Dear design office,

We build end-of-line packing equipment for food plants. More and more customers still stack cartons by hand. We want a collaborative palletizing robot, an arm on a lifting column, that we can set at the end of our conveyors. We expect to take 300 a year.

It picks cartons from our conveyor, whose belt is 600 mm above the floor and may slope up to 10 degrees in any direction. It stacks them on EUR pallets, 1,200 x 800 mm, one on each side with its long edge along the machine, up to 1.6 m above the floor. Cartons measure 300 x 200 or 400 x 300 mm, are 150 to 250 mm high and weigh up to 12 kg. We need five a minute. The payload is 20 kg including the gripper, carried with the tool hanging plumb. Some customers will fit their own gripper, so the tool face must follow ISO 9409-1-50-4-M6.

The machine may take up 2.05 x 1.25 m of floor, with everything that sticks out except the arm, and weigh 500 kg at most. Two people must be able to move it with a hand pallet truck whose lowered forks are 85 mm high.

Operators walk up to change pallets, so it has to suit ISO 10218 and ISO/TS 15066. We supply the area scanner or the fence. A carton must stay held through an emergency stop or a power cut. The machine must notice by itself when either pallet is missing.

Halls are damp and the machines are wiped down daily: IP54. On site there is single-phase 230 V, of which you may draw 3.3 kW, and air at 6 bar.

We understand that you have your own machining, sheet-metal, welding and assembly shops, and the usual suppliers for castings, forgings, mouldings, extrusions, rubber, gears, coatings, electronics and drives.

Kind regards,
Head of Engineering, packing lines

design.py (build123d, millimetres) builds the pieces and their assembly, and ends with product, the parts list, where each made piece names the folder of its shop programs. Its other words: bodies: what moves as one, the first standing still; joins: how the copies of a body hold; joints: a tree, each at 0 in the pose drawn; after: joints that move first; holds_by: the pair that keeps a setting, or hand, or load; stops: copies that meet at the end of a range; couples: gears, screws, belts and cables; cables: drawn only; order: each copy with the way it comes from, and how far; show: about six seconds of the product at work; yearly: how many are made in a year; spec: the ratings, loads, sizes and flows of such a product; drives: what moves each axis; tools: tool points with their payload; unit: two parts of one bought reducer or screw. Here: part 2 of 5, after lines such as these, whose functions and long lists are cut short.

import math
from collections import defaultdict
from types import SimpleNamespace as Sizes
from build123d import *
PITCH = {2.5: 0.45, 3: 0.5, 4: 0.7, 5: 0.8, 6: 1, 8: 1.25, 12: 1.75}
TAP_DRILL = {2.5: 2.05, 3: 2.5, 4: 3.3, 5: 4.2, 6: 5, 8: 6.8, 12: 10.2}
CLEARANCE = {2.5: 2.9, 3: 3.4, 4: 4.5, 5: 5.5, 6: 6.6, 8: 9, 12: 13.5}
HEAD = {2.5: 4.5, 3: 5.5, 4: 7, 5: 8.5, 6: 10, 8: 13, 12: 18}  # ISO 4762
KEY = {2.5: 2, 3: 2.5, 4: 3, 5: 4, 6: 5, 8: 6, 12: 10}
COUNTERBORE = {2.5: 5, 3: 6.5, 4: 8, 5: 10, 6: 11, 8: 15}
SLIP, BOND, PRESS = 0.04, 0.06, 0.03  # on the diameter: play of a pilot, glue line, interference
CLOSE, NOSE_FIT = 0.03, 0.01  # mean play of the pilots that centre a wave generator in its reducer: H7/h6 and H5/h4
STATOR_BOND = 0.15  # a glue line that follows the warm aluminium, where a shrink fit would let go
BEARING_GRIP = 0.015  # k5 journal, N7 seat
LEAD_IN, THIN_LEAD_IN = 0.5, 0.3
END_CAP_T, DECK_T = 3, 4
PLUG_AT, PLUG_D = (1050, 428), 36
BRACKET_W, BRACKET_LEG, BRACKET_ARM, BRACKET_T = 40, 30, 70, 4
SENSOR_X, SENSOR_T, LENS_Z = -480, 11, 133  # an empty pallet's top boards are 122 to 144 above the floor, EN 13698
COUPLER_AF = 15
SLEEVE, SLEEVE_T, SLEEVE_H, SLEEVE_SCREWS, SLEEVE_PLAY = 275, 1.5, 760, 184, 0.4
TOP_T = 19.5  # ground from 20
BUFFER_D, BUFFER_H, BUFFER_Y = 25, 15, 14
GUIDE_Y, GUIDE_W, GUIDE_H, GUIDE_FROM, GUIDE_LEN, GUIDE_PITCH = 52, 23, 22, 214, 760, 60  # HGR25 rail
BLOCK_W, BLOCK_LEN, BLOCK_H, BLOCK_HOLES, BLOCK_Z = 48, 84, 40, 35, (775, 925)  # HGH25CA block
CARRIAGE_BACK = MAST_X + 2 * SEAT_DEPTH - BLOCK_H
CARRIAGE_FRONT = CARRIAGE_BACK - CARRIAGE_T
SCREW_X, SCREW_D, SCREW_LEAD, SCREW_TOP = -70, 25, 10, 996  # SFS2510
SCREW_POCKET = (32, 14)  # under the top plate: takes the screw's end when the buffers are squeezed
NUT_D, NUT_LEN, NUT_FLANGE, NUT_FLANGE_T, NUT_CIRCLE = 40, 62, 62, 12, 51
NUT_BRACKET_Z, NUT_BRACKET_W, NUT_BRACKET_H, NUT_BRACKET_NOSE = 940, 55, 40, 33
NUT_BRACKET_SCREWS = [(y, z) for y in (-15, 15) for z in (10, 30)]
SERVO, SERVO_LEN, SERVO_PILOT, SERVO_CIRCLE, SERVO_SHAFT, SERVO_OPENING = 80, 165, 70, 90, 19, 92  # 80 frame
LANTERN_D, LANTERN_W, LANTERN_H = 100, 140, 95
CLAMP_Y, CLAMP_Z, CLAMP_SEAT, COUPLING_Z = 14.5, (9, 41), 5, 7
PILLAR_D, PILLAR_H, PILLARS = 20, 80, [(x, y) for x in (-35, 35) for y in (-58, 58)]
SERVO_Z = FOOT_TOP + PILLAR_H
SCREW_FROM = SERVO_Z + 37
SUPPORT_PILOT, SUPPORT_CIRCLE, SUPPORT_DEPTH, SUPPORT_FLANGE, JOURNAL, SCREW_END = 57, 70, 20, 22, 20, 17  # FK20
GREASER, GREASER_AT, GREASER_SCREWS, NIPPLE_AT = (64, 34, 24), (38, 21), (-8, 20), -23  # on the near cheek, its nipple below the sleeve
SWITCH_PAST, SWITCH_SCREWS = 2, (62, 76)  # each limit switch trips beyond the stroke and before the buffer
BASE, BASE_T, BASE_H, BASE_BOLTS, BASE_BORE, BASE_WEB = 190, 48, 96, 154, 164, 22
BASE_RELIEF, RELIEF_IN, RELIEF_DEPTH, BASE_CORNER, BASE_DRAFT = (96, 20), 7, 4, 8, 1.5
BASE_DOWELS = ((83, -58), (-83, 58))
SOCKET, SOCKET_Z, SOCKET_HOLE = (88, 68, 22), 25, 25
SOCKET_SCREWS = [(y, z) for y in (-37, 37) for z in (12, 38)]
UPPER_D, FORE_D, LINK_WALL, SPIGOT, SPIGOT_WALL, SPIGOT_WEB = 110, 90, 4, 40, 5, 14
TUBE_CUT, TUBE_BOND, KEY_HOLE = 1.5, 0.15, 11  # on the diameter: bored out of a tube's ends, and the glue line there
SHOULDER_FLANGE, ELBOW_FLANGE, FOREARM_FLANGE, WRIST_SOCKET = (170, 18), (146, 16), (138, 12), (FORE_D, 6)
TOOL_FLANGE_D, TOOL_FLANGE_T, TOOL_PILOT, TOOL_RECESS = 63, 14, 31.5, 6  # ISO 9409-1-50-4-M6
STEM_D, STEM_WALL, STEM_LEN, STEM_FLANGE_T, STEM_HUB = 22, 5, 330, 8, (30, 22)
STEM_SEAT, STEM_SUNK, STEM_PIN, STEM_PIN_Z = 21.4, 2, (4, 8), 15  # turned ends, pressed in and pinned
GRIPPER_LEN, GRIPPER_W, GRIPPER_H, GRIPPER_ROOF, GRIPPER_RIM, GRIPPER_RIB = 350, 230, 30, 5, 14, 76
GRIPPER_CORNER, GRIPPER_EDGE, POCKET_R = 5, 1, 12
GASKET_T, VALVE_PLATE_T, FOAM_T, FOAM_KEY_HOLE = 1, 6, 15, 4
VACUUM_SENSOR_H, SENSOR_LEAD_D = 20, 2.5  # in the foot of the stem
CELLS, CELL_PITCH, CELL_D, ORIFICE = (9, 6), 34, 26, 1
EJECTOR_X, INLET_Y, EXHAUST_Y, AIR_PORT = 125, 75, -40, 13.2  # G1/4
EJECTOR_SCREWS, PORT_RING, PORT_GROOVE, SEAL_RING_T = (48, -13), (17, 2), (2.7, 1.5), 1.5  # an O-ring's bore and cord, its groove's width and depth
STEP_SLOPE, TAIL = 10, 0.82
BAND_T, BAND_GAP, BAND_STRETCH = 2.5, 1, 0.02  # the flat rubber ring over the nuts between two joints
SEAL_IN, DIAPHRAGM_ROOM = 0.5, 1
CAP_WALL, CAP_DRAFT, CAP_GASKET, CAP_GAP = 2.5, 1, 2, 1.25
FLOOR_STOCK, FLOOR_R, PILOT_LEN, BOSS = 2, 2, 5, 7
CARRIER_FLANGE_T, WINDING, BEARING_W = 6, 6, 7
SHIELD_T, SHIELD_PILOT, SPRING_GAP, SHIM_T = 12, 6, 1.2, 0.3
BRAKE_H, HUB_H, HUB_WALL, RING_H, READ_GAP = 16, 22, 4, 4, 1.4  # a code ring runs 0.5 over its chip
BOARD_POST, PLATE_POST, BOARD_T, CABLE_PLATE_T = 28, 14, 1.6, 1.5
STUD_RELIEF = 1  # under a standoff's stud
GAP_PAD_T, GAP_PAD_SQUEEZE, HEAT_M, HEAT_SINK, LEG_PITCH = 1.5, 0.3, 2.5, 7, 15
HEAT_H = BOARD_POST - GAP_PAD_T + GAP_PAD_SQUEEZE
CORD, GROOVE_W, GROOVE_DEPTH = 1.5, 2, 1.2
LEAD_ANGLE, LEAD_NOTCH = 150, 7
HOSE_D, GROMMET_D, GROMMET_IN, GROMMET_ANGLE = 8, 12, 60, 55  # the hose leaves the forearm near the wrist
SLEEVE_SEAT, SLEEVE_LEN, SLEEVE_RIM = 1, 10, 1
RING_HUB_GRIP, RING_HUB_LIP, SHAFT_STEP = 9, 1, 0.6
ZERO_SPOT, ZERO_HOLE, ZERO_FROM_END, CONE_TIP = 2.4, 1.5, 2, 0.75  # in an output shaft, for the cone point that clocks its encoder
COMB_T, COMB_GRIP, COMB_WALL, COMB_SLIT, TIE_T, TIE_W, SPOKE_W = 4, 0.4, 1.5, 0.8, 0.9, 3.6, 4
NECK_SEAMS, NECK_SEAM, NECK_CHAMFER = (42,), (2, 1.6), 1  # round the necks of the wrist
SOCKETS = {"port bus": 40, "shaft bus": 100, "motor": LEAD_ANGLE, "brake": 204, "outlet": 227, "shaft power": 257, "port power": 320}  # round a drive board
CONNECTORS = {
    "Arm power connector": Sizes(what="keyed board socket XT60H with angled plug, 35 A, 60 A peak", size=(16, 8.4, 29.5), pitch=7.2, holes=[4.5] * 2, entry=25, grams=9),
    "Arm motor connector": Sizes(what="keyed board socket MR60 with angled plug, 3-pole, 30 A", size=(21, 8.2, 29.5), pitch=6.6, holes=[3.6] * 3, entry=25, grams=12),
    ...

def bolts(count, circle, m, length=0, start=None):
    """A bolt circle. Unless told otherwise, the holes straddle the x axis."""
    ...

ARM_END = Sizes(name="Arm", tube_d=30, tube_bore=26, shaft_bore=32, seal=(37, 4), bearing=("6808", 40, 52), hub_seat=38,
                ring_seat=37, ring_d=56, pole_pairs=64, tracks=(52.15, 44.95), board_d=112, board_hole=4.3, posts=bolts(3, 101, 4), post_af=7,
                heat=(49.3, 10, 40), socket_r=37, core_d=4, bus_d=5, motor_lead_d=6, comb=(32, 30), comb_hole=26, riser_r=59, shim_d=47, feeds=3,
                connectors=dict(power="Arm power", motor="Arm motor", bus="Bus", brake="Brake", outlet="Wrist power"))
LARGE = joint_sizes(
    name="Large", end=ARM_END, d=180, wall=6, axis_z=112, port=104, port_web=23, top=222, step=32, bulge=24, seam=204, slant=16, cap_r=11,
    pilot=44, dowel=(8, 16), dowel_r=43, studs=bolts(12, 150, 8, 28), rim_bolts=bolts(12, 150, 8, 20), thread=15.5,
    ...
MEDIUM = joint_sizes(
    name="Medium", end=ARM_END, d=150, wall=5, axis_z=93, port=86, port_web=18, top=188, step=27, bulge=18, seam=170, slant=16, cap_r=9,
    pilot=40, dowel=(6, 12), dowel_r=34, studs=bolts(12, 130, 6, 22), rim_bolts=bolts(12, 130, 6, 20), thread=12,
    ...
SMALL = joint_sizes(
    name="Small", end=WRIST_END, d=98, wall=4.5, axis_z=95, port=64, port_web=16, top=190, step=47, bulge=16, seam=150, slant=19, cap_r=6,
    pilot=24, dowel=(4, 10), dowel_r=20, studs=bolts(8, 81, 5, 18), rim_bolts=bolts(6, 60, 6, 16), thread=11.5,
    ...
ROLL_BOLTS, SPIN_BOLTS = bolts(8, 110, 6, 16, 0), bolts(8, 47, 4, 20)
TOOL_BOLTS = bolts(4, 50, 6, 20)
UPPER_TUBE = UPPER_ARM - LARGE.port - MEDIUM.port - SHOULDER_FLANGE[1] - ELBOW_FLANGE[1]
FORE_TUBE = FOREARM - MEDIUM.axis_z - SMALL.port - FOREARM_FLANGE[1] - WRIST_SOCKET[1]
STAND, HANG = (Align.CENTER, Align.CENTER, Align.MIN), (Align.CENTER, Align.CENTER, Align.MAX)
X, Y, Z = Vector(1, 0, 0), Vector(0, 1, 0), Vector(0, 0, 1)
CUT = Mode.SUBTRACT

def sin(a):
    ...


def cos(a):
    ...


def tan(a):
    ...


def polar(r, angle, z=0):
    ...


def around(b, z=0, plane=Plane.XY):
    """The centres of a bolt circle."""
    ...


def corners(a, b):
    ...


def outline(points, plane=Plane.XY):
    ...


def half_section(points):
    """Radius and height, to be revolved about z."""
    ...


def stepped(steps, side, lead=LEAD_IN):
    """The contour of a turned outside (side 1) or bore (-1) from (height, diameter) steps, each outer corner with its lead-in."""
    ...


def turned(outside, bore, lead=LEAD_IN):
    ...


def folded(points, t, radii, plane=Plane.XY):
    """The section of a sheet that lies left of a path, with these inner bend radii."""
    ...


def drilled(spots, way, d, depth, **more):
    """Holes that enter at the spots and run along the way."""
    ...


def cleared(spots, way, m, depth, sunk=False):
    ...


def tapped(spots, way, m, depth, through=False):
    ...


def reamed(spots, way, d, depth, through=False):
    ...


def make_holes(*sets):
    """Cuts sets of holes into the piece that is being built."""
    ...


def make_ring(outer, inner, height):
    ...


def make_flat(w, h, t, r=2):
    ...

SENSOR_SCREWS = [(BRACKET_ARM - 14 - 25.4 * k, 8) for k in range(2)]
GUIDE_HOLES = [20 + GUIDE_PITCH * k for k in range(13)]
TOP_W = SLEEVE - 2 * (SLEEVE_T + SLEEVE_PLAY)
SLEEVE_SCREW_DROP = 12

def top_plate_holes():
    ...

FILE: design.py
def make_top_plate():
    with BuildPart() as plate:
        with BuildSketch():
            RectangleRounded(TOP_W, TOP_W, 4)
        extrude(amount=TOP_T)
        with Locations((SCREW_X, 0)):
            Cylinder(SCREW_POCKET[0] / 2, SCREW_POCKET[1], align=STAND, mode=CUT)
        make_holes(*top_plate_holes())
    return plate.part


def make_sleeve_half():
    """Two sides of the column; the halves are welded along the other two corners."""
    h = SLEEVE / 2
    with BuildPart() as half:
        extrude(folded([(h - SLEEVE_T, h), (-h, h), (-h, -h)], SLEEVE_T, [2 * SLEEVE_T]), SLEEVE_H, dir=-Z)
        for a in (90, 180):
            make_holes(cleared([polar(h, a, -SLEEVE_SCREW_DROP) + polar(u * SLEEVE_SCREWS / 2, a + 90) for u in (-1, 1)], -polar(1, a), 6, SLEEVE_T))
    return half.part


NUT_BOLTS = [polar(NUT_CIRCLE / 2, a) for a in (0, 45, 135, 180, 225, 315)]  # DIN 69051 form B
SERVO_BOLTS, SUPPORT_BOLTS = bolts(4, SERVO_CIRCLE, 6, 20), bolts(4, SUPPORT_CIRCLE, 6, 25)
NUT_BRACKET_BACK = CARRIAGE_FRONT - SCREW_X


def nut_bracket_holes():
    return [tapped(NUT_BOLTS, Z, 6, 15), tapped([(NUT_BRACKET_BACK, y, z) for y, z in NUT_BRACKET_SCREWS], -X, 8, 17)]


def make_nut_bracket():
    with BuildPart() as bracket:
        with BuildSketch():
            with Locations((-NUT_BRACKET_NOSE, 0)):
                Rectangle(NUT_BRACKET_NOSE + NUT_BRACKET_BACK, NUT_BRACKET_W, align=(Align.MIN, Align.CENTER))
            Circle((NUT_D + SLIP) / 2, mode=CUT)
        extrude(amount=NUT_BRACKET_H)
        chamfer(bracket.edges().filter_by(GeomType.CIRCLE).sort_by(Axis.Z)[0], LEAD_IN)
        make_holes(*nut_bracket_holes())
    return bracket.part


LANTERN_BORES = [(0, SERVO_PILOT + SLIP), (4, SUPPORT_PILOT + SLIP), (LANTERN_H, None)]


def lantern_holes():
    return [tapped(around(SERVO_BOLTS), Z, 6, 12), tapped(around(SUPPORT_BOLTS, LANTERN_H), -Z, 6, 12),
            cleared([(x, y, LANTERN_H) for x, y in PILLARS], -Z, 8, LANTERN_H, True),
            drilled([(-LANTERN_D / 2, CLAMP_Y, COUPLING_Z + CLAMP_Z[0])], X, 10, LANTERN_D / 2 - 15)]  # reaches the coupling's clamp screw


def make_lantern():
    """Carries the screw's support above and the servo below. It is tightened with the nut run down, which sets it under the nut."""
    with BuildPart() as lantern:
        Box(LANTERN_D, LANTERN_W, LANTERN_H, align=STAND)
        revolve(half_section([(0, 0), *stepped(LANTERN_BORES, -1), (0, LANTERN_H)]), Axis.Z, mode=CUT)
        make_holes(*lantern_holes())
    return lantern.part


def pillar_steps():
    return [(0, PILLAR_D), (PILLAR_H, None)], [(0, CLEARANCE[8]), (PILLAR_H, None)]


def make_pillar():
    with BuildPart() as pillar:
        revolve(turned(*pillar_steps()), Axis.Z)
    return pillar.part


# ================================================================ Joints
def egg(j, inset=0, z=0):
    """A housing's plan: the barrel, and the bulge opposite the port in which the leads lie."""
    r, tail = j.d / 2 - inset, TAIL * j.d / 2 - inset
    apart = r + j.bulge - tail
    a = 90 + math.degrees(math.asin((r - tail) / apart))
    with BuildSketch(Plane.XY.offset(z)) as sketch:
        with BuildLine():
            ThreePointArc(polar(r, -a), (r, 0), polar(r, a))
            Line(polar(r, a), polar(tail, a) - X * apart)
            ThreePointArc(polar(tail, a) - X * apart, (-apart - tail, 0), polar(tail, -a) - X * apart)
            Line(polar(tail, -a) - X * apart, polar(r, -a))
        make_face()
    return sketch.sketch


def seam_plane(j):
    return Plane((j.d / 2, 0, j.seam), x_dir=(cos(j.slant), 0, sin(j.slant)), z_dir=(-sin(j.slant), 0, cos(j.slant)))


def port_plane(j):
    return Plane((j.port, 0, j.axis_z), x_dir=Z, z_dir=X)


def housing_outside(j, stock=0):
    """The casting's skin, with stock on its three machined faces."""
    r, far = j.d / 2, j.d / 2 + j.bulge + 5
    with BuildPart() as body:
        extrude(egg(j, z=j.step), j.top + stock - j.step)
        revolve(half_section([(r, j.step), (far, j.step), (far, j.step + (far - r) * tan(STEP_SLOPE))]), Axis.Z, mode=CUT)
        with Locations((0, 0, j.neck - stock)):
            Cylinder(r, j.step - j.neck + stock, rotation=(0, 0, 180), align=STAND)
        split(bisect_by=seam_plane(j).offset(stock), keep=Keep.BOTTOM)
        with BuildSketch(port_plane(j).offset(stock)):
            Circle(r - 1)
        extrude(amount=-j.port - stock)
    return body.part


def housing_room(j):
    """The cored room above the web, which opens into the port."""
    floor = j.web_top + FLOOR_STOCK
    with BuildPart() as room:
        extrude(egg(j, j.wall, floor), j.top + 30 - j.web_top)
        fillet(room.edges().group_by(Axis.Z)[0], FLOOR_R)
        with BuildSketch(port_plane(j).offset(-j.port_web)):
            Circle(j.d / 2 - 1 - j.wall)
        extrude(amount=j.port_web - j.port)
        split(bisect_by=Plane.XY.offset(floor), keep=Keep.TOP)
    return room.part


def housing_bores(j):
    """One seat for seal and reducer, a relief in which the flexspline's diaphragm moves free, and the motor carrier's seat."""
    return [(j.neck, j.gear_d + CLOSE), (j.gear_top, j.gear_out), (j.gear_top + DIAPHRAGM_ROOM, j.web_bore), (j.web_top, None)]


def stud_holes(j, plane):
    return tapped(around(j.studs, 0, plane), -plane.z_dir, j.studs.m, j.thread)


def dowel_hole(j, plane):
    dowel, length = j.dowel
    return reamed([plane.from_local_coords((j.dowel_r, 0))], -plane.z_dir, dowel + BEARING_GRIP, length / 2 + 1)


def housing_port_holes(j):
    """A port takes the studs of the next joint or the screws of a link flange. Only the wrist needs a bolt circle for each."""
    holes = [stud_holes(j, port_plane(j)), dowel_hole(j, port_plane(j))]
    return holes + [tapped(around(j.rim_bolts, 0, port_plane(j)), -X, j.rim_bolts.m, j.thread)] * (j.rim_bolts.circle != j.studs.circle)


def housing_web_holes(j):
    return [tapped(around(j.ring_bolts, j.gear_top), Z, j.ring_bolts.m, j.web + FLOOR_STOCK, True),
            tapped(around(j.carrier_bolts, j.web_top), -Z, j.carrier_bolts.m, j.web, True)]


def add_neck_seams(j):
    r, (width, depth) = j.d / 2, NECK_SEAM
    for z in NECK_SEAMS:
        revolve(half_section([(r - depth, z), (r + 1, z), (r + 1, z + width), (r - depth, z + width)]), Axis.Z, mode=CUT)
    revolve(half_section([(r - NECK_CHAMFER, j.neck), (r + 1, j.neck), (r + 1, j.neck + NECK_CHAMFER + 1)]), Axis.Z, mode=CUT)


def make_housing(j):
    with BuildPart() as housing:
        add(housing_outside(j))
        add(housing_room(j), mode=CUT)
        revolve(half_section([(0, j.neck), *stepped(housing_bores(j), -1), (0, j.web_top)]), Axis.Z, mode=CUT)
        with Locations((0, 0, j.web_top)):
            Cylinder(j.carrier_d / 2 + 1, FLOOR_STOCK + FLOOR_R, align=STAND, mode=CUT)
        if j is SMALL:
            add_neck_seams(j)
        make_holes(drilled([port_plane(j).origin], -X, j.pilot, j.port_web + 1, cone=j.pilot + 2 * LEAD_IN), *housing_port_holes(j), *housing_web_holes(j))
    return housing.part


def cap_body(j, inset):
    """The cap's outside, or with its wall as the inset the room in it, before the seam cuts it."""
    low = j.seam - (j.d + j.bulge) * tan(j.slant) - 1
    with BuildPart() as body:
        extrude(egg(j, inset, low), j.top - inset - low, taper=CAP_DRAFT)
        fillet(body.edges().group_by(Axis.Z)[-1], j.cap_r - inset)
    return body.part


def cap_bosses(j):
    m, ceiling = j.end.posts.m, j.top - CAP_WALL
    with BuildPart() as bosses:
        with Locations(*around(j.end.posts, j.boss_at)):
            Cone(m + 2.2, m + 2.4, ceiling - j.boss_at, align=STAND)
        with Locations(*around(j.end.posts, ceiling)):
            Cylinder(m + 4, 1, align=STAND)
        fillet(bosses.edges().filter_by(GeomType.CIRCLE).filter_by(lambda e: abs(e.radius - m - 2.4) < 0.01), CAP_WALL / 2.5)
    return bosses.part


def cap_screw_holes(j):
    m, seat = j.end.posts.m, j.boss_at + CAP_WALL
    with BuildPart() as holes:
        with Locations(*around(j.end.posts, seat)):
            Cone(m + 0.1, m + 0.3, j.top - seat, align=STAND)
            Cylinder(CLEARANCE[m] / 2, CAP_WALL, align=HANG)
    return holes.part


def make_cap(j):
    with BuildPart() as cap:
        add(cap_body(j, 0))
        add(cap_body(j, CAP_WALL), mode=CUT)
        split(bisect_by=seam_plane(j).offset(CAP_GAP), keep=Keep.TOP)
        add(cap_bosses(j))
        add(cap_screw_holes(j), mode=CUT)
    return cap.part


def make_cap_gasket(j):
    """Its plan is the housing's wall where the slanted seam cuts it."""
    with BuildPart() as wall:
        extrude(egg(j, 0.6), j.top)
        extrude(egg(j, j.wall), j.top, mode=CUT)
    seam = seam_plane(j).to_local_coords(section(wall.part, seam_plane(j)).face())
    with BuildPart() as gasket:
        extrude(seam, CAP_GASKET, dir=Z)
    return gasket.part


def flange_steps(j, *outside):
    top = j.flange_t + BOSS
    return ([(-PILOT_LEN, j.pilot - SLIP), *outside, (j.flange_t, j.gear_bore - SLIP), (top, None)],
            [(-PILOT_LEN, j.end.tube_bore), (-2, j.end.tube_d - SHAFT_STEP - PRESS), (top, None)])


def output_flange_steps(j):
    return flange_steps(j, (0, j.rim_d), (j.rim_t, j.hub_d))


def end_flange_steps(j):
    return flange_steps(j, (0, j.band_d), (j.neck - BAND_GAP, j.hub_d))


def flange_groove(j):
    """Height, width and root diameter of the groove for the O-ring in the circular spline."""
    return j.flange_t + 2.5, GROOVE_W, j.gear_bore - 2 * GROOVE_DEPTH


def add_groove(z, width, root, outer):
    revolve(half_section([(root / 2, z), (outer / 2, z), (outer / 2, z + width), (root / 2, z + width)]), Axis.Z, mode=CUT)


def dowel_seat(j):
    """Holds the dowel that clocks a flange on a port."""
    dowel, length = j.dowel
    return reamed([(j.dowel_r, 0, 0)], Z, dowel - BEARING_GRIP, length / 2)


def output_flange_holes(j):
    return [cleared(around(j.out_bolts), Z, j.out_bolts.m, j.flange_t, True), dowel_seat(j), cleared(around(j.studs), Z, j.studs.m, j.rim_t)]


def make_flange(j, steps, holes):
    """The floor of the grease room: no hole passes it inside its O-ring."""
    with BuildPart() as flange:
        revolve(turned(*steps), Axis.Z)
        add_groove(*flange_groove(j), j.gear_bore)
        make_holes(*holes)
    return flange.part


def make_output_flange(j):
    """Its rim goes over the neighbour's studs. The nuts slide in between rim and housing, and an open spanner reaches them from outside."""
    return make_flange(j, output_flange_steps(j), output_flange_holes(j))


def make_joint_band(j):
    """Drawn as made. Stretched over the rim, it covers the nuts; it is rolled aside to part two joints."""
    return make_ring(j.band_d, j.band_bore, j.neck - BAND_GAP)


def roll_flange_holes():
    return [*output_flange_holes(MEDIUM)[:2], tapped(around(ROLL_BOLTS), Z, ROLL_BOLTS.m, MEDIUM.thread)]


def make_roll_flange():
    """The output of J4, to which the forearm is screwed from outside."""
    return make_flange(MEDIUM, end_flange_steps(MEDIUM), roll_flange_holes())


def spin_flange_holes():
    return [*output_flange_holes(SMALL)[:2], tapped(around(SPIN_BOLTS), Z, SPIN_BOLTS.m, SMALL.thread + 0.5)]


def make_spin_flange():
    """The output of J6, to which the tool flange is screwed from outside."""
    return make_flange(SMALL, end_flange_steps(SMALL), spin_flange_holes())


def output_shaft_steps(j):
    e = j.end
    return ([(-2, e.tube_d - SHAFT_STEP), (j.flange_t + BOSS + 0.5, e.tube_d), (j.tube_top, None)],
            [(-2, e.tube_bore), (j.tube_top - SLEEVE_LEN - 1, e.tube_bore + SLEEVE_SEAT), (j.tube_top, None)])


def zero_spot(j):
    e = j.end
    return drilled([(-e.tube_d / 2, 0, j.tube_top - ZERO_FROM_END)], X, ZERO_HOLE, (e.tube_d - e.tube_bore) / 2, cone=ZERO_SPOT)


def make_output_shaft(j):
    """Takes the output's angle back to the encoder, and the harness through the motor."""
    with BuildPart() as shaft:
        revolve(turned(*output_shaft_steps(j), THIN_LEAD_IN), Axis.Z)
        make_holes(zero_spot(j))
    return shaft.part


def cable_sleeve_steps(e):
    """Its bore passes the plugs of the harness; its neck lines the hub's lip."""
    seat, top = e.tube_bore + SLEEVE_SEAT, SLEEVE_RIM + RING_HUB_LIP + 0.2
    return [(-SLEEVE_LEN, seat - 2 * SLIP), (0, e.tube_d - 2 * SLIP), (SLEEVE_RIM, seat - 0.2), (top, None)], [(-SLEEVE_LEN, e.tube_bore - 1), (top, None)]


def make_cable_sleeve(e):
    with BuildPart() as sleeve:
        revolve(turned(*cable_sleeve_steps(e), THIN_LEAD_IN), Axis.Z)
    return sleeve.part


def encoder_hub_steps(e):
    lip = RING_HUB_GRIP + SLEEVE_RIM
    return [(0, e.ring_seat - BOND), (RING_H + SHIM_T, e.ring_seat + 2), (lip + RING_HUB_LIP, None)], [(0, e.tube_d + SLIP), (lip, e.tube_bore + SLEEVE_SEAT), (lip + RING_HUB_LIP, None)]


def encoder_hub_hole(e):
    return tapped([(-e.ring_seat / 2 - 1, 0, RING_HUB_GRIP - ZERO_FROM_END)], X, 3, (e.ring_seat - e.tube_d) / 2 + 1.3, True)


def make_encoder_hub(e):
    """Carries the output's code ring on its shim, and keeps the cable sleeve in. It comes off for a change of board or motor, and its cone point finds the zero again."""
    with BuildPart() as hub:
        revolve(turned(*encoder_hub_steps(e), THIN_LEAD_IN), Axis.Z)
        make_holes(encoder_hub_hole(e))
    return hub.part


def carrier_steps(j):
    nose, seat = j.gear_top + 1, j.bearing[2]
    return ([(nose, j.web_bore - CLOSE), (j.web_top, j.carrier_d), (j.web_top + CARRIER_FLANGE_T, j.barrel_d), (j.barrel_top, None)],
            [(nose, seat - 5), (j.front_bearing_at - SPRING_GAP, seat + BEARING_GRIP), (j.floor, j.stator_d - 3), (j.stator_at + WINDING, j.stator_d + STATOR_BOND), (j.barrel_top, None)])


def carrier_groove(j):
    """Height, width and root diameter of the O-ring's groove."""
    return j.gear_top + 4, GROOVE_W, j.web_bore - 2 * GROOVE_DEPTH


def lead_exit(j):
    return polar(j.barrel_d / 2, LEAD_ANGLE, j.shield_at - LEAD_NOTCH / 2 - 1)


def notch_floor(j):
    return lead_exit(j).Z - LEAD_NOTCH / 2


def carrier_holes(j):
    """Where the board's standoffs stand over the barrel, it is relieved under their studs."""
    posts = j.end.posts
    reliefs = [drilled(around(posts, j.barrel_top), -Z, CLEARANCE[posts.m], STUD_RELIEF, through=False)] if posts.circle > j.stator_d else []
    return [cleared(around(j.carrier_bolts, j.web_top), Z, j.carrier_bolts.m, CARRIER_FLANGE_T),
            tapped(around(j.shield_bolts, j.barrel_top), -Z, j.shield_bolts.m, 8), *reliefs]


def make_motor_carrier(j):
    """The front bearing floats in it, on a wave washer."""
    with BuildPart() as carrier:
        revolve(turned(*carrier_steps(j)), Axis.Z)
        add_groove(*carrier_groove(j), j.web_bore)
        with Locations(polar(j.stator_d / 2 - 2, LEAD_ANGLE, notch_floor(j))):  # open at the top, so that the stator goes in with its plug on
            Box(j.barrel_d / 4, LEAD_NOTCH, j.barrel_top, rotation=(0, 0, LEAD_ANGLE), align=(Align.MIN, Align.CENTER, Align.MIN), mode=CUT)
        make_holes(*carrier_holes(j))
    return carrier.part


def end_shield_steps(j):
    seat = j.end.bearing[2]
    return ([(0, j.stator_d + STATOR_BOND - CLOSE), (SHIELD_PILOT, j.barrel_d), (SHIELD_T, None)],
            [(0, seat - 5), (SHIELD_T - BEARING_W, seat + BEARING_GRIP), (SHIELD_T, None)])


def heat_frame(e):
    return Rot(0, 0, LEAD_ANGLE) * Pos(e.heat[0], 0)


def heat_screws(e, z):
    """They stand between the three legs of the bridge."""
    return [(0, side * round(e.heat[0] * tan(LEG_PITCH / 2), 1), z) for side in (-1, 1)]


def end_shield_holes(j):
    e = j.end
    rim = SHIELD_T if e.posts.circle < j.stator_d else SHIELD_T - SHIELD_PILOT
    return [cleared(around(j.shield_bolts, SHIELD_T), -Z, j.shield_bolts.m, SHIELD_T - SHIELD_PILOT),
            tapped(around(j.brake_bolts, SHIELD_T), -Z, j.brake_bolts.m, SHIELD_T, True),
            tapped(around(e.posts, SHIELD_T), -Z, e.posts.m, rim, True),
            tapped([(heat_frame(e) * Pos(p)).position for p in heat_screws(e, SHIELD_T)], -Z, HEAT_M, rim, True)]


def make_end_shield(j):
    """Holds the fixed bearing: the brake's housing clamps its outer ring on the shoulder, and the brake's hub its inner ring on the shaft."""
    with BuildPart() as shield:
        revolve(turned(*end_shield_steps(j)), Axis.Z)
        make_holes(*end_shield_holes(j))
    return shield.part


def heat_bridge_holes(e):
    return drilled(heat_screws(e, HEAT_H), -Z, CLEARANCE[HEAT_M], HEAT_H, sink=(COUNTERBORE[HEAT_M], HEAT_SINK))


def make_heat_bridge(e):
    """Leads the heat of the board's transistors into the end shield, and so into the housing."""
    with BuildPart() as bridge:
        Box(*e.heat[1:], HEAT_H, align=STAND)
        make_holes(heat_bridge_holes(e))
    return bridge.part


def make_gap_pad(e):
    """Self-adhesive, and filled to conduct 3 W/m K."""
    return make_flat(*e.heat[1:], GAP_PAD_T, 1)


def rotor_shaft_steps(j):
    e, front, rear = j.end, j.bearing[1], j.end.bearing[1]
    top = j.motor_ring_at + RING_H
    return ([(j.nose_at, front - 0.5 - NOSE_FIT), (j.front_bearing_at - 1, front + BEARING_GRIP), (j.front_bearing_at + BEARING_W, front + 3),
             (j.stator_at + 2, j.rotor_bore + 4), (j.stator_at + 5, j.rotor_bore - BOND), (j.shield_at - 5, rear + 3), (j.rear_bearing_at, rear + BEARING_GRIP),
             (j.shield_top - 0.3, e.hub_seat - SLIP), (j.motor_ring_at - SHIM_T, e.ring_seat - BOND), (top, None)],
            [(j.nose_at, e.seal[0]), (j.nose_at + e.seal[1] + 0.2, e.shaft_bore), (top, None)])


def rotor_shaft_holes(j):
    return [tapped(around(j.wave_bolts, j.nose_at), Z, j.wave_bolts.m, j.wave_bolts.length - 2)]


def make_rotor_shaft(j):
    with BuildPart() as shaft:
        revolve(turned(*rotor_shaft_steps(j), THIN_LEAD_IN), Axis.Z)
        make_holes(*rotor_shaft_holes(j))
    return shaft.part


def socket_pins(c):
    """Where a socket's pins stand along its row, and the holes that they take."""
    return [((k - (len(c.holes) - 1) / 2) * c.pitch, d) for k, d in enumerate(c.holes)]


def socket_name(e, socket):
    return e.connectors[socket.split()[-1]] + " connector"


def make_drive_board(e):
    with BuildPart() as board:
        with BuildSketch():
            Circle(e.board_d / 2)
            Circle(e.tube_d / 2 + 2, mode=CUT)
            with Locations(*around(e.posts)):
                Circle(e.board_hole / 2, mode=CUT)
            for socket, angle in SOCKETS.items():
                for along, d in socket_pins(CONNECTORS[socket_name(e, socket)]):
                    with Locations(polar(e.socket_r, angle) + polar(along, angle + 90)):
                        Circle(d / 2, mode=CUT)
        extrude(amount=BOARD_T)
    return board.part


def strand(finish, d, feed, pole, r, angle, across):
    return Sizes(finish=finish, d=d, feed=feed, pole=pole, socket="power" if pole else "bus", shaft=polar(r, angle), across=across)


# The harness of the arm: the feed and pole of each strand, where it lies in a hollow shaft, and how far to the side it rises from a port.
ELBOW_FEED, SHOULDER_FEED, BASE_FEED = range(3)
BUS = strand("#6a3f94 rubber", "bus_d", ELBOW_FEED, 0, 7.6, 285, 0.5)
STRANDS = [BUS, *[strand(finish, "core_d", feed, pole, 9.3, angle, across)
                  for feed, pairs in ((ELBOW_FEED, ((124, -5), (188, -10.2))), (SHOULDER_FEED, ((60, 11), (92, 6))), (BASE_FEED, ((156, None), (220, None))))
                  for finish, pole, (angle, across) in zip(("#b02a24 rubber", "black rubber"), (0.5, -0.5), pairs)]]
HOSE = Sizes(shaft=Vector(4.5, 0), across=21, riser_r=61.5, gap=0.1, upright=12)  # it lies close to the motor carrier, and stays upright this far past the end shield


def strands(e):
    return [s for s in STRANDS if s.feed < e.feeds]


def in_shaft(e, s):
    return s.shaft * (e.tube_bore / ARM_END.tube_bore)


def riser(e, s, r=0):
    """Where a strand from the port passes the board."""
    r, y = r or getattr(s, "riser_r", e.riser_r), s.across * (1 if e is ARM_END else 0.65)
    return Vector(math.sqrt(r * r - y * y), y)


def make_cable_plate(e):
    """Carries a cable comb over the hollow shaft, and one on the port's side."""
    r = e.posts.circle / 2
    with BuildPart() as plate:
        with BuildSketch():
            Circle(r + 5)
            Circle(r - 5, mode=CUT)
            with PolarLocations(0, e.posts.count, e.posts.start):
                Rectangle(r, SPOKE_W, align=(Align.MIN, Align.CENTER))
            Circle(e.comb[0] / 2 + 2)
            Circle(e.comb_hole / 2, mode=CUT)
            with Locations(*around(e.posts)):
                Circle(CLEARANCE[e.posts.m] / 2, mode=CUT)
        extrude(amount=CABLE_PLATE_T)
    return plate.part


def shaft_comb_plan(e, more=0):
    with BuildSketch() as plan:
        Circle(e.comb[0] / 2 + more)
    return plan.sketch


def port_comb_plan(e, more=0):
    with BuildSketch() as plan:
        Circle(e.riser_r + e.bus_d / 2 + COMB_WALL + more)
        with Locations((e.posts.circle / 2 - 4 - more, 0)):
            Rectangle(e.riser_r, e.comb[1] + 2 * more, align=(Align.MIN, Align.CENTER), mode=Mode.INTERSECT)
        fillet(plan.vertices(), 2 + more)
    return plan.sketch


def make_comb(plan, holes):
    """Each strand is pushed in through a slit, and a cable tie draws the holes shut on them: twist and pull end here, short of the plugs."""
    with BuildPart() as comb:
        with BuildSketch():
            add(plan)
            for p, d, angle in holes:
                with Locations(Pos(p) * Rot(0, 0, angle)):
                    Circle(d / 2, mode=CUT)
                    Rectangle(20, COMB_SLIT, align=(Align.MIN, Align.CENTER), mode=CUT)
        extrude(amount=COMB_T)
    return comb.part

def make_shaft_comb(e):
    holes = [(in_shaft(e, s), getattr(e, s.d) - COMB_GRIP, X.get_signed_angle(s.shaft, Z)) for s in strands(e)]
    hose = (HOSE.shaft + X, HOSE_D + 2, 0) if e is ARM_END else (in_shaft(e, HOSE), SENSOR_LEAD_D - COMB_GRIP, 0)  # in J6, the vacuum sensor's lead
    return make_comb(shaft_comb_plan(e), [*holes, hose])


def make_port_comb(e):
    return make_comb(port_comb_plan(e), [(riser(e, s), getattr(e, s.d) - COMB_GRIP, 0) for s in strands(e) if s.feed != BASE_FEED])


def make_cable_tie(plan, e):
    """Drawn tight into the rubber. Its head isn't drawn"""
    with BuildPart() as tie:
        extrude(plan(e, TIE_T - COMB_GRIP / 2), TIE_W)
        extrude(plan(e, -COMB_GRIP / 2), TIE_W, mode=CUT)
    return tie.part


# ================================================================ Arm base, links and gripper
BASE_TOP = Plane.XY.offset(BASE_H)


def base_outside(stock=0):
    r = LARGE.d / 2 + 1
    with BuildPart() as body:
        with BuildSketch(Plane.XY.offset(-stock)) as plan:
            Rectangle(BASE + 3 * stock, BASE + 3 * stock)
            fillet(plan.vertices(), BASE_CORNER)
        extrude(amount=BASE_T + stock, taper=BASE_DRAFT if stock else 0)
        with Locations((0, 0, BASE_T)):
            Cone(r, r - (BASE_H + stock - BASE_T) * tan(BASE_DRAFT), BASE_H + stock - BASE_T, align=STAND)
        fillet(body.edges().filter_by(GeomType.CIRCLE).filter_by(lambda e: abs(e.radius - r) < 0.01), 3)
    return body.part


def base_room(below=0):
    h = BASE_H - BASE_WEB
    with BuildPart() as room:
        with Locations((0, 0, -below)):
            Cone(BASE_BORE / 2 + below * tan(BASE_DRAFT), BASE_BORE / 2 - h * tan(BASE_DRAFT), h + below, align=STAND)
        fillet(room.edges().group_by(Axis.Z)[-1], 6)
    return room.part


def base_holes():
    return [reamed([(x, y, 0) for x, y in BASE_DOWELS], Z, 8 + BEARING_GRIP, 11), stud_holes(LARGE, BASE_TOP), dowel_hole(LARGE, BASE_TOP),
            drilled([(x, y, BASE_T) for x, y in corners(BASE_BOLTS, BASE_BOLTS)], -Z, CLEARANCE[12], BASE_T, sink=(20, 2)),
            tapped([(-BASE / 2, y, z) for y, z in SOCKET_SCREWS], X, 4, 10), drilled([(-BASE / 2, 0, SOCKET_Z)], X, SOCKET_HOLE, 22)]


def make_arm_base():
    with BuildPart() as base:
        add(base_outside())
        add(base_room(), mode=CUT)
        with BuildSketch():  # reliefs between the feet; a land behind them closes the room
            with PolarLocations(BASE / 2 - RELIEF_IN + BASE_RELIEF[1] / 2, 4):
                SlotOverall(*BASE_RELIEF, rotation=90)
        extrude(amount=RELIEF_DEPTH, mode=CUT)
        make_holes(drilled([BASE_TOP.origin], -Z, LARGE.pilot, BASE_WEB, cone=LARGE.pilot + 2 * LEAD_IN), *base_holes())
    return base.part


def cross_holes(d, z):
    """Where the four screws pass through a tube into its spigot."""
    return [([polar(d / 2, a, z)], -polar(1, a)) for a in range(45, 360, 90)]


def tube_socket(d):
    return d - 2 * LINK_WALL + TUBE_CUT


def link_flange_steps(flange, tube_d, pilot, bore):
    """A flange with a spigot for the tube; with a pilot it centres itself in a port."""
    (d, t), socket = flange, tube_socket(tube_d)
    start = [(-PILOT_LEN, pilot - SLIP)] if pilot else []
    return start + [(0, d), (t, socket - TUBE_BOND), (t + SPIGOT, None)], [(-PILOT_LEN if pilot else 0, bore), (min(t, SPIGOT_WEB), socket - 2 * SPIGOT_WALL), (t + SPIGOT, None)]


def link_flange(flange, tube_d, pilot, bore, b, dowel, sunk=True, access=()):
    t = flange[1]
    return Sizes(steps=link_flange_steps(flange, tube_d, pilot, bore), bolts=cleared(around(b, t), -Z, b.m, t, sunk), dowel=dowel, access=access,
                 across=[tapped(spots, way, 4, SPIGOT_WALL + 0.5, True) for spots, way in cross_holes(tube_socket(tube_d), t + SPIGOT / 2)])


# With the forearm off J4, a long key reaches the wrist socket's screws through the forearm flange.
LINK_FLANGES = {
    "Shoulder flange": link_flange(SHOULDER_FLANGE, UPPER_D, LARGE.pilot, 36, LARGE.rim_bolts, dowel_seat(LARGE)),
    "Elbow flange": link_flange(ELBOW_FLANGE, UPPER_D, MEDIUM.pilot, 34, MEDIUM.rim_bolts, dowel_seat(MEDIUM)),
    "Forearm flange": link_flange(FOREARM_FLANGE, FORE_D, 0, MEDIUM.pilot, ROLL_BOLTS, reamed(dowel_seat(MEDIUM).spots, Z, MEDIUM.dowel[0] + BEARING_GRIP, MEDIUM.dowel[1] / 2 + 1),
                                  access=[drilled(around(SMALL.rim_bolts), Z, KEY_HOLE, FOREARM_FLANGE[1])]),
    "Wrist socket": link_flange(WRIST_SOCKET, FORE_D, SMALL.pilot, 20, SMALL.rim_bolts, reamed(dowel_seat(SMALL).spots, Z, SMALL.dowel[0] - BEARING_GRIP, WRIST_SOCKET[1], True), sunk=False),
}


def make_link_flange(name):
    f = LINK_FLANGES[name]
    with BuildPart() as flange:
        revolve(turned(*f.steps), Axis.Z)
        make_holes(f.bolts, f.dowel, *f.access, *f.across)
    return flange.part


def link_tube_bore(d, length):
    return [(0, tube_socket(d)), (SPIGOT + 2, d - 2 * LINK_WALL), (length - SPIGOT - 2, tube_socket(d)), (length, None)]


def link_tube_holes(d, length):
    return [drilled(spots, way, CLEARANCE[4], LINK_WALL + 0.5, cone=9.4) for z in (SPIGOT / 2, length - SPIGOT / 2) for spots, way in cross_holes(d, z)]


def grommet_hole():
    return drilled([polar(FORE_D / 2, GROMMET_ANGLE, FORE_TUBE - GROMMET_IN)], -polar(1, GROMMET_ANGLE), GROMMET_D, LINK_WALL + 1)


def make_link_tube(d, length, *holes):
    with BuildPart() as tube:
        revolve(half_section([(d / 2, 0), (d / 2, length), *stepped(link_tube_bore(d, length), -1)[::-1]]), Axis.Z)
        make_holes(*link_tube_holes(d, length), *holes)
    return tube.part


def make_upper_arm_tube():
    return make_link_tube(UPPER_D, UPPER_TUBE)


def make_forearm_tube():
    return make_link_tube(FORE_D, FORE_TUBE, grommet_hole())


def tool_flange_steps():
    return [(-TOOL_FLANGE_T, TOOL_FLANGE_D), (0, None)], [(-TOOL_FLANGE_T, TOOL_PILOT), (TOOL_RECESS - TOOL_FLANGE_T, SMALL.pilot), (0, None)]


def tool_flange_holes():
    return [dowel_hole(SMALL, Plane.XY), cleared(around(SPIN_BOLTS, -TOOL_FLANGE_T), Z, SPIN_BOLTS.m, TOOL_FLANGE_T, True),
            tapped(around(TOOL_BOLTS, -TOOL_FLANGE_T), Z, 6, TOOL_FLANGE_T, True), reamed([(-TOOL_BOLTS.circle / 2, 0, -TOOL_FLANGE_T)], Z, 6 - BEARING_GRIP, 6)]


def make_tool_flange():
    with BuildPart() as flange:
        revolve(turned(*tool_flange_steps()), Axis.Z)
        make_holes(*tool_flange_holes())
    return flange.part


def stem_flange_steps():
    (hub, height), pilot = STEM_HUB, 1 - TOOL_RECESS
    return ([(pilot, TOOL_PILOT - SLIP), (0, TOOL_FLANGE_D), (STEM_FLANGE_T, hub), (height, None)],
            [(pilot, STEM_D - 2 * STEM_WALL), (-STEM_SUNK, STEM_SEAT - PRESS), (height, None)])


def stem_pin_holes(d, depth, *heights):
    """Through one wall only: the sensor's lead runs up the bore."""
    return [reamed([(0, side * d / 2, z) for z in heights], -Y * side, STEM_PIN[0] - BEARING_GRIP, depth, True) for side in (-1, 1)]


def stem_flange_holes():
    return [cleared(around(TOOL_BOLTS), Z, 6, STEM_FLANGE_T), reamed([(-TOOL_BOLTS.circle / 2, 0, 0)], Z, 6 + BEARING_GRIP, STEM_FLANGE_T, True),
            *stem_pin_holes(STEM_HUB[0], (STEM_HUB[0] - STEM_SEAT) / 2 + 0.5, STEM_PIN_Z)]


def make_stem_flange():
    with BuildPart() as flange:
        revolve(turned(*stem_flange_steps()), Axis.Z)
        make_holes(*stem_flange_holes())
    return flange.part


def stem_steps():
    seat, ends = STEM_HUB[1] + 1, (-STEM_SUNK, STEM_LEN + STEM_SUNK)
    return [(ends[0], STEM_SEAT), (seat, STEM_D), (STEM_LEN - seat, STEM_SEAT), (ends[1], None)], [(ends[0], STEM_D - 2 * STEM_WALL), (ends[1], None)]


def stem_holes():
    return stem_pin_holes(STEM_D, STEM_WALL + 0.5, STEM_PIN_Z, STEM_LEN - STEM_PIN_Z)


def make_stem():
    """No weld weakens it where it bends most."""
    with BuildPart() as stem:
        revolve(turned(*stem_steps()), Axis.Z)
        make_holes(*stem_holes())
    return stem.part


POCKET_LEN, POCKET_W, POCKET_H = (GRIPPER_LEN - GRIPPER_RIB) / 2 - GRIPPER_RIM, GRIPPER_W - 2 * GRIPPER_RIM, GRIPPER_H - GRIPPER_ROOF
POCKET_X = (GRIPPER_RIB + POCKET_LEN) / 2
RIB_RELIEF = 3  # lets the air reach the cells under the rib
PLATE_SCREWS = [(x, side * (GRIPPER_W - GRIPPER_RIM) / 2) for x in (-160, -80, 0, 80, 160) for side in (-1, 1)] + [(side * (GRIPPER_LEN - GRIPPER_RIM) / 2, 0) for side in (-1, 1)]


def gripper_body_holes():
    return [tapped([(x, y, -GRIPPER_H) for x, y in PLATE_SCREWS], Z, 4, 11), tapped(around(TOOL_BOLTS), -Z, 6, 14),
            drilled([(EJECTOR_X, y, 0) for y in (INLET_Y, EXHAUST_Y)], -Z, 13.5, GRIPPER_ROOF), reamed([(-TOOL_BOLTS.circle / 2, 0, 0)], -Z, 6 - BEARING_GRIP, 6),
            drilled([(0, 0, -TOOL_RECESS)], -Z, TAP_DRILL[5], GRIPPER_H - RIB_RELIEF - TOOL_RECESS, tap=5, size_depth=8),  # the vacuum sensor's port
            cleared([(EJECTOR_X, y, 0) for y in EJECTOR_SCREWS], -Z, 4, GRIPPER_ROOF)]


def make_gripper_body():
    """The vacuum chamber, open below; its top is z = 0."""
    with BuildPart() as body:
        with BuildSketch():
            RectangleRounded(GRIPPER_LEN, GRIPPER_W, GRIPPER_CORNER)
        extrude(amount=-GRIPPER_H)
        chamfer(body.edges().group_by(Axis.Z)[-1], GRIPPER_EDGE)
        with BuildSketch(Plane.XY.offset(-GRIPPER_H)):
            with Locations((-POCKET_X, 0), (POCKET_X, 0)):
                RectangleRounded(POCKET_LEN, POCKET_W, POCKET_R)
        extrude(amount=POCKET_H, mode=CUT)
        with BuildSketch(Plane.XY.offset(-GRIPPER_H)):
            RectangleRounded(GRIPPER_LEN - 2 * GRIPPER_RIM, POCKET_W, POCKET_R)
        extrude(amount=RIB_RELIEF, mode=CUT)
        Cylinder(TOOL_PILOT / 2, TOOL_RECESS, align=HANG, mode=CUT)
        make_holes(*gripper_body_holes())
    return body.part


def make_gripper_gasket():
    with BuildPart() as gasket:
        with BuildSketch():
            RectangleRounded(GRIPPER_LEN, GRIPPER_W, GRIPPER_CORNER)
            RectangleRounded(GRIPPER_LEN - 2 * GRIPPER_RIM, POCKET_W, POCKET_R, mode=CUT)
            with Locations(*PLATE_SCREWS):
                Circle(CLEARANCE[4] / 2, mode=CUT)
        extrude(amount=GASKET_T)
    return gasket.part


def valve_plate_holes():
    cells = [spot.position for spot in GridLocations(CELL_PITCH, CELL_PITCH, *CELLS).local_locations]
    return [drilled([(x, y, 0) for x, y in PLATE_SCREWS], Z, CLEARANCE[4], VALVE_PLATE_T, cone=9.4),
            drilled(cells, Z, ORIFICE, VALVE_PLATE_T)]  # each throttles its cell where the carton leaves it open


def make_valve_plate():
    with BuildPart() as plate:
        add(make_flat(GRIPPER_LEN, GRIPPER_W, VALVE_PLATE_T, GRIPPER_CORNER))
        make_holes(*valve_plate_holes())
    return plate.part


def foam_key_holes():
    return drilled([(x, y, 0) for x, y in PLATE_SCREWS], Z, FOAM_KEY_HOLE, FOAM_T)


def make_foam_pad():
    """A self-adhesive wear part; a key reaches the valve plate's screws through it."""
    with BuildPart() as foam:
        with BuildSketch():
            RectangleRounded(GRIPPER_LEN, GRIPPER_W, GRIPPER_CORNER)
            with GridLocations(CELL_PITCH, CELL_PITCH, *CELLS):
                Circle(CELL_D / 2, mode=CUT)
        extrude(amount=FOAM_T)
        make_holes(foam_key_holes())
    return foam.part


# ================================================================ Bought pieces
def hexagon(af, z=0):
    with BuildSketch(Plane.XY.offset(z)) as sketch:
        RegularPolygon(af / 2, 6, major_radius=False)
    return sketch.sketch


def make_cap_screw(m, length):
    with BuildPart() as screw:
        Cylinder(HEAD[m] / 2, m, align=STAND)
        Cylinder(m / 2, length, align=HANG)
        extrude(hexagon(KEY[m], m), -0.55 * m, mode=CUT)
    return screw.part


def make_button_screw(m, length):
    r, h = {3: 2.85, 4: 3.8, 6: 5.25}[m], 0.55 * m
    with BuildPart() as screw:
        revolve(half_section([(0, -length), (m / 2, -length), (m / 2, 0), (r, 0), (r, 0.15 * h), (0.85 * r, 0.5 * h), (0.45 * r, h), (0, h)]), Axis.Z)
        extrude(hexagon(0.62 * m, h), -0.6 * h, mode=CUT)
    return screw.part


def make_countersunk_screw(m, length):
    with BuildPart() as screw:
        revolve(half_section([(0, -length), (m / 2, -length), (m / 2, -0.62 * m), (1.12 * m, 0), (0, 0)]), Axis.Z)
        extrude(hexagon(0.62 * m), -0.45 * m, mode=CUT)
    return screw.part


def make_hexagon_bolt(m, length):
    with BuildPart() as bolt:
        extrude(hexagon(HEAD[m]), 0.66 * m)
        Cylinder(m / 2, length, align=HANG)
    return bolt.part


def make_set_screw(m, length):
    with BuildPart() as screw:
        Cylinder(m / 2, length, align=HANG)
        extrude(hexagon(m / 2), -m / 2, mode=CUT)
    return screw.part


def make_cone_point_screw(m, length):
    with BuildPart() as screw:
        revolve(half_section([(0, 0), (m / 2, 0), (m / 2, (m - CONE_TIP) / 2 - length), (CONE_TIP / 2, -length), (0, -length)]), Axis.Z)
        extrude(hexagon(m / 2), -m / 2, mode=CUT)
    return screw.part


def make_dowel(d, length):
    with BuildPart() as dowel:
        Cylinder(d / 2, length, align=STAND)
        chamfer(dowel.edges().filter_by(GeomType.CIRCLE), d / 10)
    return dowel.part


STUD, STUD_HOLE = 6, 6


def make_standoff(e, length):
    with BuildPart() as post:
        extrude(hexagon(e.post_af), length)
        Cylinder(e.posts.m / 2, STUD, align=HANG)
        with Locations((0, 0, length)):
            Cylinder(e.posts.m / 2, STUD_HOLE + 1, align=HANG, mode=CUT)
    return post.part


def make_o_ring(bore, cord=CORD):
    with BuildPart() as ring:
        Torus((bore + cord) / 2, cord / 2)
    return ring.part


def make_stud(b):
    with BuildPart() as stud:
        Cylinder(b.m / 2, b.length, align=HANG)
        chamfer(stud.edges().filter_by(GeomType.CIRCLE), PITCH[b.m] / 2)
    return stud.part


def make_bearing_ring(bearing, seat, play):
    """One ring, from its seat to the balls' track."""
    _, bore, outside = bearing
    r = bore / 2 + (outside - bore) / 6 + play
    with BuildPart() as ring:
        revolve(half_section([(seat / 2, 0), (r, 0), (r, 2), (r + 1.5, BEARING_W / 2), (r, BEARING_W - 2), (r, BEARING_W), (seat / 2, BEARING_W)]), Axis.Z)
    return ring.part


def make_inner_ring(bearing):
    return make_bearing_ring(bearing, bearing[1], 0)


def make_outer_ring(bearing):
    return make_bearing_ring(bearing, bearing[2], 0.03)


def make_wave_spring(bearing):
    """It takes the play out of both bearings; the wave generator's thrust goes into the fixed one."""
    return make_ring(bearing[2] - 0.5, bearing[2] - 5, SPRING_GAP + 0.04)


def roller_track(j, play):
    """The V of the crossed rollers, on the reducer's output ring."""
    r, z = j.gear_out / 2 + play, j.gear_top - j.gear_ring / 2
    return [(r, z - 3), (r + 2.5, z), (r, z + 3)]


def make_flexspline(j):
    """The reducer's fixed part: outer ring and hat-shaped flexspline."""
    front, ring, cup = j.gear_top - j.gear_ring, j.gear_out / 2 + 0.05, j.gear_bore / 2
    with BuildPart() as spline:
        revolve(half_section([(j.gear_d / 2, j.gear_top), (j.gear_d / 2, front), (ring, front), *roller_track(j, 0.05), (ring, j.gear_top - 1.5),
                              (cup - 0.3, j.gear_top - 1.5), (cup - 0.3, j.wave_at - 1), (cup - 1.5, j.wave_at - 1), (cup - 1.5, j.gear_top)]), Axis.Z)
        make_holes(cleared(around(j.ring_bolts, front), Z, j.ring_bolts.m, j.gear_ring))
    return spline.part


def output_ring_threads(j):
    return drilled(around(j.out_bolts, j.flange_t), Z, j.out_bolts.m, 2 * j.out_bolts.m + 3)


def make_circular_spline(j):
    """The reducer's output: rigid spline and inner ring."""
    top = j.gear_top - 2
    with BuildPart() as spline:
        revolve(half_section([(j.gear_bore / 2, j.flange_t), (j.gear_out / 2, j.flange_t), *roller_track(j, 0), (j.gear_out / 2, top), (j.gear_bore / 2, top)]), Axis.Z)
        make_holes(output_ring_threads(j))
    return spline.part


def make_wave_generator(j):
    heads, top = j.wave_bolts.circle + HEAD[j.wave_bolts.m] + 2, j.wave_at + j.wave_len
    with BuildPart() as wave:
        revolve(turned([(j.wave_at, j.gear_bore - 3.2), (top, None)], [(j.wave_at, heads), (j.nose_at - 4, j.end.shaft_bore), (j.nose_at, j.bearing[1] - 0.5), (top, None)]), Axis.Z)
        make_holes(drilled(around(j.wave_bolts, j.nose_at - 4), Z, j.wave_bolts.m + 0.3, 4))
    return wave.part


def make_stator(j):
    r, bore, z = j.stator_d / 2, j.stator_bore / 2, j.stator_len
    with BuildPart() as stator:
        revolve(half_section([(bore + 1, 0), (r - 2.5, 0), (r - 2.5, WINDING), (r, WINDING), (r, z - WINDING), (r - 2.5, z - WINDING), (r - 2.5, z), (bore + 1, z),
                              (bore + 1, z - WINDING), (bore, z - WINDING), (bore, WINDING), (bore + 1, WINDING)]), Axis.Z)
    return stator.part


def make_rotor(j):
    return make_ring(j.stator_bore - 1.5, j.rotor_bore, j.stator_len - 10)


def make_brake(j):
    """Coil housing, armature and cover plate, with the disc's slot between them."""
    r, bore, slot = j.brake_d / 2, j.end.hub_seat / 2 + HUB_WALL + 0.5, j.brake_bolts.circle / 2 - 4
    with BuildPart() as brake:
        revolve(half_section([(bore, 0), (r, 0), (r, BRAKE_H), (bore, BRAKE_H), (bore, 13.2), (slot, 13.2), (slot, 10.8), (bore, 10.8)]), Axis.Z)
        make_holes(cleared(around(j.brake_bolts, BRAKE_H), -Z, j.brake_bolts.m, BRAKE_H))
    return brake.part


def hub_thread(j):
    return drilled([(0, j.end.hub_seat / 2 + HUB_WALL, HUB_H - 3)], -Y, 3, HUB_WALL + 0.3)


def make_brake_disc(j):
    bore, disc = j.end.hub_seat / 2, j.brake_bolts.circle / 2 - 4.5
    hub, nose = bore + HUB_WALL, j.end.bearing[1] / 2 + 1.5  # the nose bears on the fixed bearing's inner ring
    with BuildPart() as rotor:
        revolve(half_section([(bore, 0), (nose, 0), (nose, 0.5), (hub, 0.5), (hub, 11), (disc, 11), (disc, 13), (hub, 13), (hub, HUB_H), (bore, HUB_H)]), Axis.Z)
        make_holes(hub_thread(j))
    return rotor.part


def make_output_seal(j):
    r, lip, w = j.gear_d / 2 + 0.1, j.gear_out / 2, j.seal_w  # with its press allowance; the lip runs on the reducer's ground output ring
    with BuildPart() as seal:
        revolve(half_section([(lip + 1, 0), (r, 0), (r, w), (r - 2, w), (r - 2, 2), (lip + 3, 2), (lip + 2, w - 2), (lip - 0.2, w - 3)]), Axis.Z)
    return seal.part


def make_inner_seal(e):
    """Keeps the reducer's grease out of the rotor's bore; its lip looks at the grease."""
    r, lip, w = e.seal[0] / 2 + 0.08, e.tube_d / 2, e.seal[1]
    with BuildPart() as seal:
        revolve(half_section([(lip + 0.6, w), (r, w), (r, 0), (r - 1, 0), (r - 1, w - 1), (lip + 1.3, w - 1), (lip + 0.6, 0.5), (lip - 0.15, 0.8)]), Axis.Z)
    return seal.part


def make_connector(name):
    """x runs along the board's radius. The chamfers key the plug; a groove shows where it parts from the socket."""
    width, depth, height = CONNECTORS[name].size
    with BuildPart() as pair:
        with BuildSketch() as plan:
            Rectangle(depth, width)
            chamfer(plan.vertices().group_by(Axis.Y)[0], depth / 5)
        extrude(amount=height)
        with Locations((depth / 2, 0, height / 2), (-depth / 2, 0, height / 2)):
            Box(0.6, width, 0.5, mode=CUT)
        for along, hole in socket_pins(CONNECTORS[name]):
            with Locations((0, along)):
                Cylinder(hole / 2 - 0.15, BOARD_T + 1, align=HANG)
    return pair.part


def make_grommet(hole, line, wall):
    r, neck, bore = hole / 2, -wall, line / 2 + 0.2
    with BuildPart() as grommet:
        revolve(half_section([(bore, 1.5), (r + 2, 1.5), (r + 2, 0), (r, 0), (r, neck), (r + 0.7, neck), (r - 0.5, neck - 1.5), (bore, neck - 1.5)]), Axis.Z)
    return grommet.part


def guide_profile(play):
    w, waist = GUIDE_W / 2 + play, GUIDE_W / 2 - 3 + play
    half = [(w, 0), (w, 7), (waist, 10), (waist, 13), (w, 16), (w, GUIDE_H + play)]
    return outline([(-h, y) for y, h in half] + [(-h, -y) for y, h in half[::-1]])


def guide_holes():
    return drilled([(-GUIDE_H, 0, z) for z in GUIDE_HOLES], X, 7, GUIDE_H, sink=(11, 9))


def make_guide_rail():
    with BuildPart() as rail:
        extrude(guide_profile(0), GUIDE_LEN, dir=Z)
        make_holes(guide_holes())
    return rail.part


def block_threads():
    return drilled([(-BLOCK_H, y, z) for y, z in corners(BLOCK_HOLES, BLOCK_HOLES)], X, 6, 9)


def make_guide_block():
    with BuildPart() as block:
        with Locations((-BLOCK_H, 0, 0)):
            Box(BLOCK_H - 5.5, BLOCK_W, BLOCK_LEN, align=(Align.MIN, Align.CENTER, Align.CENTER))
        extrude(guide_profile(0.03), BLOCK_LEN / 2, both=True, mode=CUT)
        make_holes(block_threads())
    return block.part


SUPPORT_Z = SERVO_Z + LANTERN_H
LOCK_NUT_Z = SUPPORT_Z - SUPPORT_DEPTH - 12


def make_ball_screw():
    with BuildPart() as screw:
        steps = [(SCREW_FROM, SCREW_END), (LOCK_NUT_Z - 2, JOURNAL), (SUPPORT_Z + SUPPORT_FLANGE + 1, SCREW_D), (SCREW_TOP, None)]
        revolve(half_section([(0, SCREW_FROM), *stepped(steps, 1), (0, SCREW_TOP)]), Axis.Z)
    return screw.part


def make_ball_nut():
    with BuildPart() as nut:
        revolve(turned([(-NUT_FLANGE_T, NUT_FLANGE), (0, NUT_D), (NUT_LEN - NUT_FLANGE_T, None)], [(-NUT_FLANGE_T, SCREW_D + 0.1), (NUT_LEN - NUT_FLANGE_T, None)]), Axis.Z)
        make_holes(cleared([p - Z * NUT_FLANGE_T for p in NUT_BOLTS], Z, 6, NUT_FLANGE_T))
    return nut.part


def make_screw_support():
    with BuildPart() as support:
        with BuildSketch():
            Circle(85 / 2)
            Rectangle(68, 68, mode=Mode.INTERSECT)
        extrude(amount=SUPPORT_FLANGE)
        Cylinder(SUPPORT_PILOT / 2, SUPPORT_DEPTH, align=HANG)
        Cylinder(15.05, 3 * SUPPORT_FLANGE, mode=CUT)
        Cylinder(18.05, 20.1, mode=CUT)
        make_holes(cleared(around(SUPPORT_BOLTS, SUPPORT_FLANGE), -Z, 6, SUPPORT_FLANGE, True))
    return support.part


def make_support_inner_ring():
    with BuildPart() as ring:
        revolve(half_section([(JOURNAL / 2, -SUPPORT_DEPTH), (15, -SUPPORT_DEPTH), (15, -10), (18, -10), (18, 10), (15, 10), (15, SUPPORT_FLANGE + 1), (JOURNAL / 2, SUPPORT_FLANGE + 1)]), Axis.Z)
    return ring.part


def make_lock_nut():
    with BuildPart() as nut:
        add(make_ring(29.5, JOURNAL, 12))
        with PolarLocations(15, 4):
            Box(4, 4, 6, align=STAND, mode=CUT)
    return nut.part


def clamp_threads():
    return drilled([(0.75, CLAMP_Y, z) for z in CLAMP_Z], X, 4, 15)


def make_coupling():
    with BuildPart() as coupling:
        revolve(turned([(0, 40), (18, 34), (32, 40), (50, None)], [(0, SERVO_SHAFT), (29, SCREW_END), (50, None)]), Axis.Z)
        with Locations(*[(0, CLAMP_Y, z) for z in CLAMP_Z]):
            Box(1.5, 2 * CLAMP_Y, 2 * CLAMP_Z[0], mode=CUT)
        make_holes(clamp_threads(), drilled([(-20, CLAMP_Y, z) for z in CLAMP_Z], X, CLEARANCE[4], 20, sink=(COUNTERBORE[4], 20 - CLAMP_SEAT)))
    return coupling.part


def make_lift_servo():
    with BuildPart() as servo:
        with BuildSketch():
            RectangleRounded(SERVO, SERVO, 5)
        extrude(amount=-10)
        with BuildSketch(Plane.XY.offset(-10)) as body:
            Rectangle(SERVO, SERVO)
            chamfer(body.vertices(), 28)
        extrude(amount=10 - SERVO_LEN)
        Cylinder(SERVO_PILOT / 2, 3, align=STAND)
        with Locations((0, 0, 3)):
            Cylinder(SERVO_SHAFT / 2 + 0.03, 23, align=HANG, mode=CUT)
        with Locations((0, 0, -20)):
            Cylinder(23.05, 90.1, align=HANG, mode=CUT)
        make_holes(cleared(around(SERVO_BOLTS, -10), Z, 6, 10))
    return servo.part


def make_lift_servo_shaft():
    with BuildPart() as shaft:
        revolve(half_section([(0, 35), (SERVO_SHAFT / 2, 35), (SERVO_SHAFT / 2, -20.05), (23, -20.05), (23, -110.05), (0, -110.05)]), Axis.Z)
    return shaft.part


def make_buffer():
    with BuildPart() as buffer:
        Cylinder(BUFFER_D / 2, BUFFER_H, align=STAND)
        Cylinder(3, 12, align=HANG)
    return buffer.part


def greaser_holes():
    return cleared([(x, 0, GREASER[2]) for x in GREASER_SCREWS], -Z, 5, GREASER[2])


def make_greaser():
    """A progressive distributor: one nipple feeds the four blocks and the nut in turn. x runs up the carriage."""
    length, width, t = GREASER
    with BuildPart() as block:
        Box(length, width, t, align=STAND)
        with Locations((NIPPLE_AT, 0, t)):
            Cylinder(3.8, 4, align=STAND)
            Cylinder(2, 10, align=STAND)
        with Locations((NIPPLE_AT, 0, t + 10)):
            Sphere(3.25)
        make_holes(greaser_holes())
    return block.part


def make_limit_switch():
    """Its nose looks at the back of the carriage plate."""
    with BuildPart() as switch:
        with Locations((CARRIAGE_BACK + 3, 0, 0)):
            Box(75, 18, 18, align=(Align.MIN, Align.CENTER, Align.MIN))
        make_holes(cleared([(x, 0, 18) for x in SWITCH_SCREWS], -Z, 4, 18))
    return switch.part


def sensor_threads():
    return drilled([(x, y, 0) for x, y in SENSOR_SCREWS], Z, 3, SENSOR_T)


def make_pallet_sensor():
    with BuildPart() as sensor:
        with Locations((BRACKET_ARM - 25, 2, 0)):
            Box(42, 22, SENSOR_T, align=STAND)
        fillet(sensor.edges().filter_by(Axis.Z), 2)
        with Locations((BRACKET_ARM - 4, 0, SENSOR_T / 2)):
            Cylinder(4, 2, rotation=(0, 90, 0))
        make_holes(sensor_threads())
    return sensor.part


def make_sensor_coupler():
    with BuildPart() as coupler:
        revolve(half_section([(0, -45), (3.5, -45), (6.5, -30), (6.5, 30), (3.5, 45), (0, 45)]), Axis.Z)
        extrude(hexagon(COUPLER_AF), 12, both=True)
    return coupler.part


def make_deck_plug():
    with BuildPart() as plug:
        Cone(PLUG_D / 2 + 5, PLUG_D / 2 + 3, 2, align=STAND)
        Cylinder(PLUG_D / 2 + 0.25, DECK_T - 0.5, align=HANG)
    return plug.part


THREAD_LEN = 9
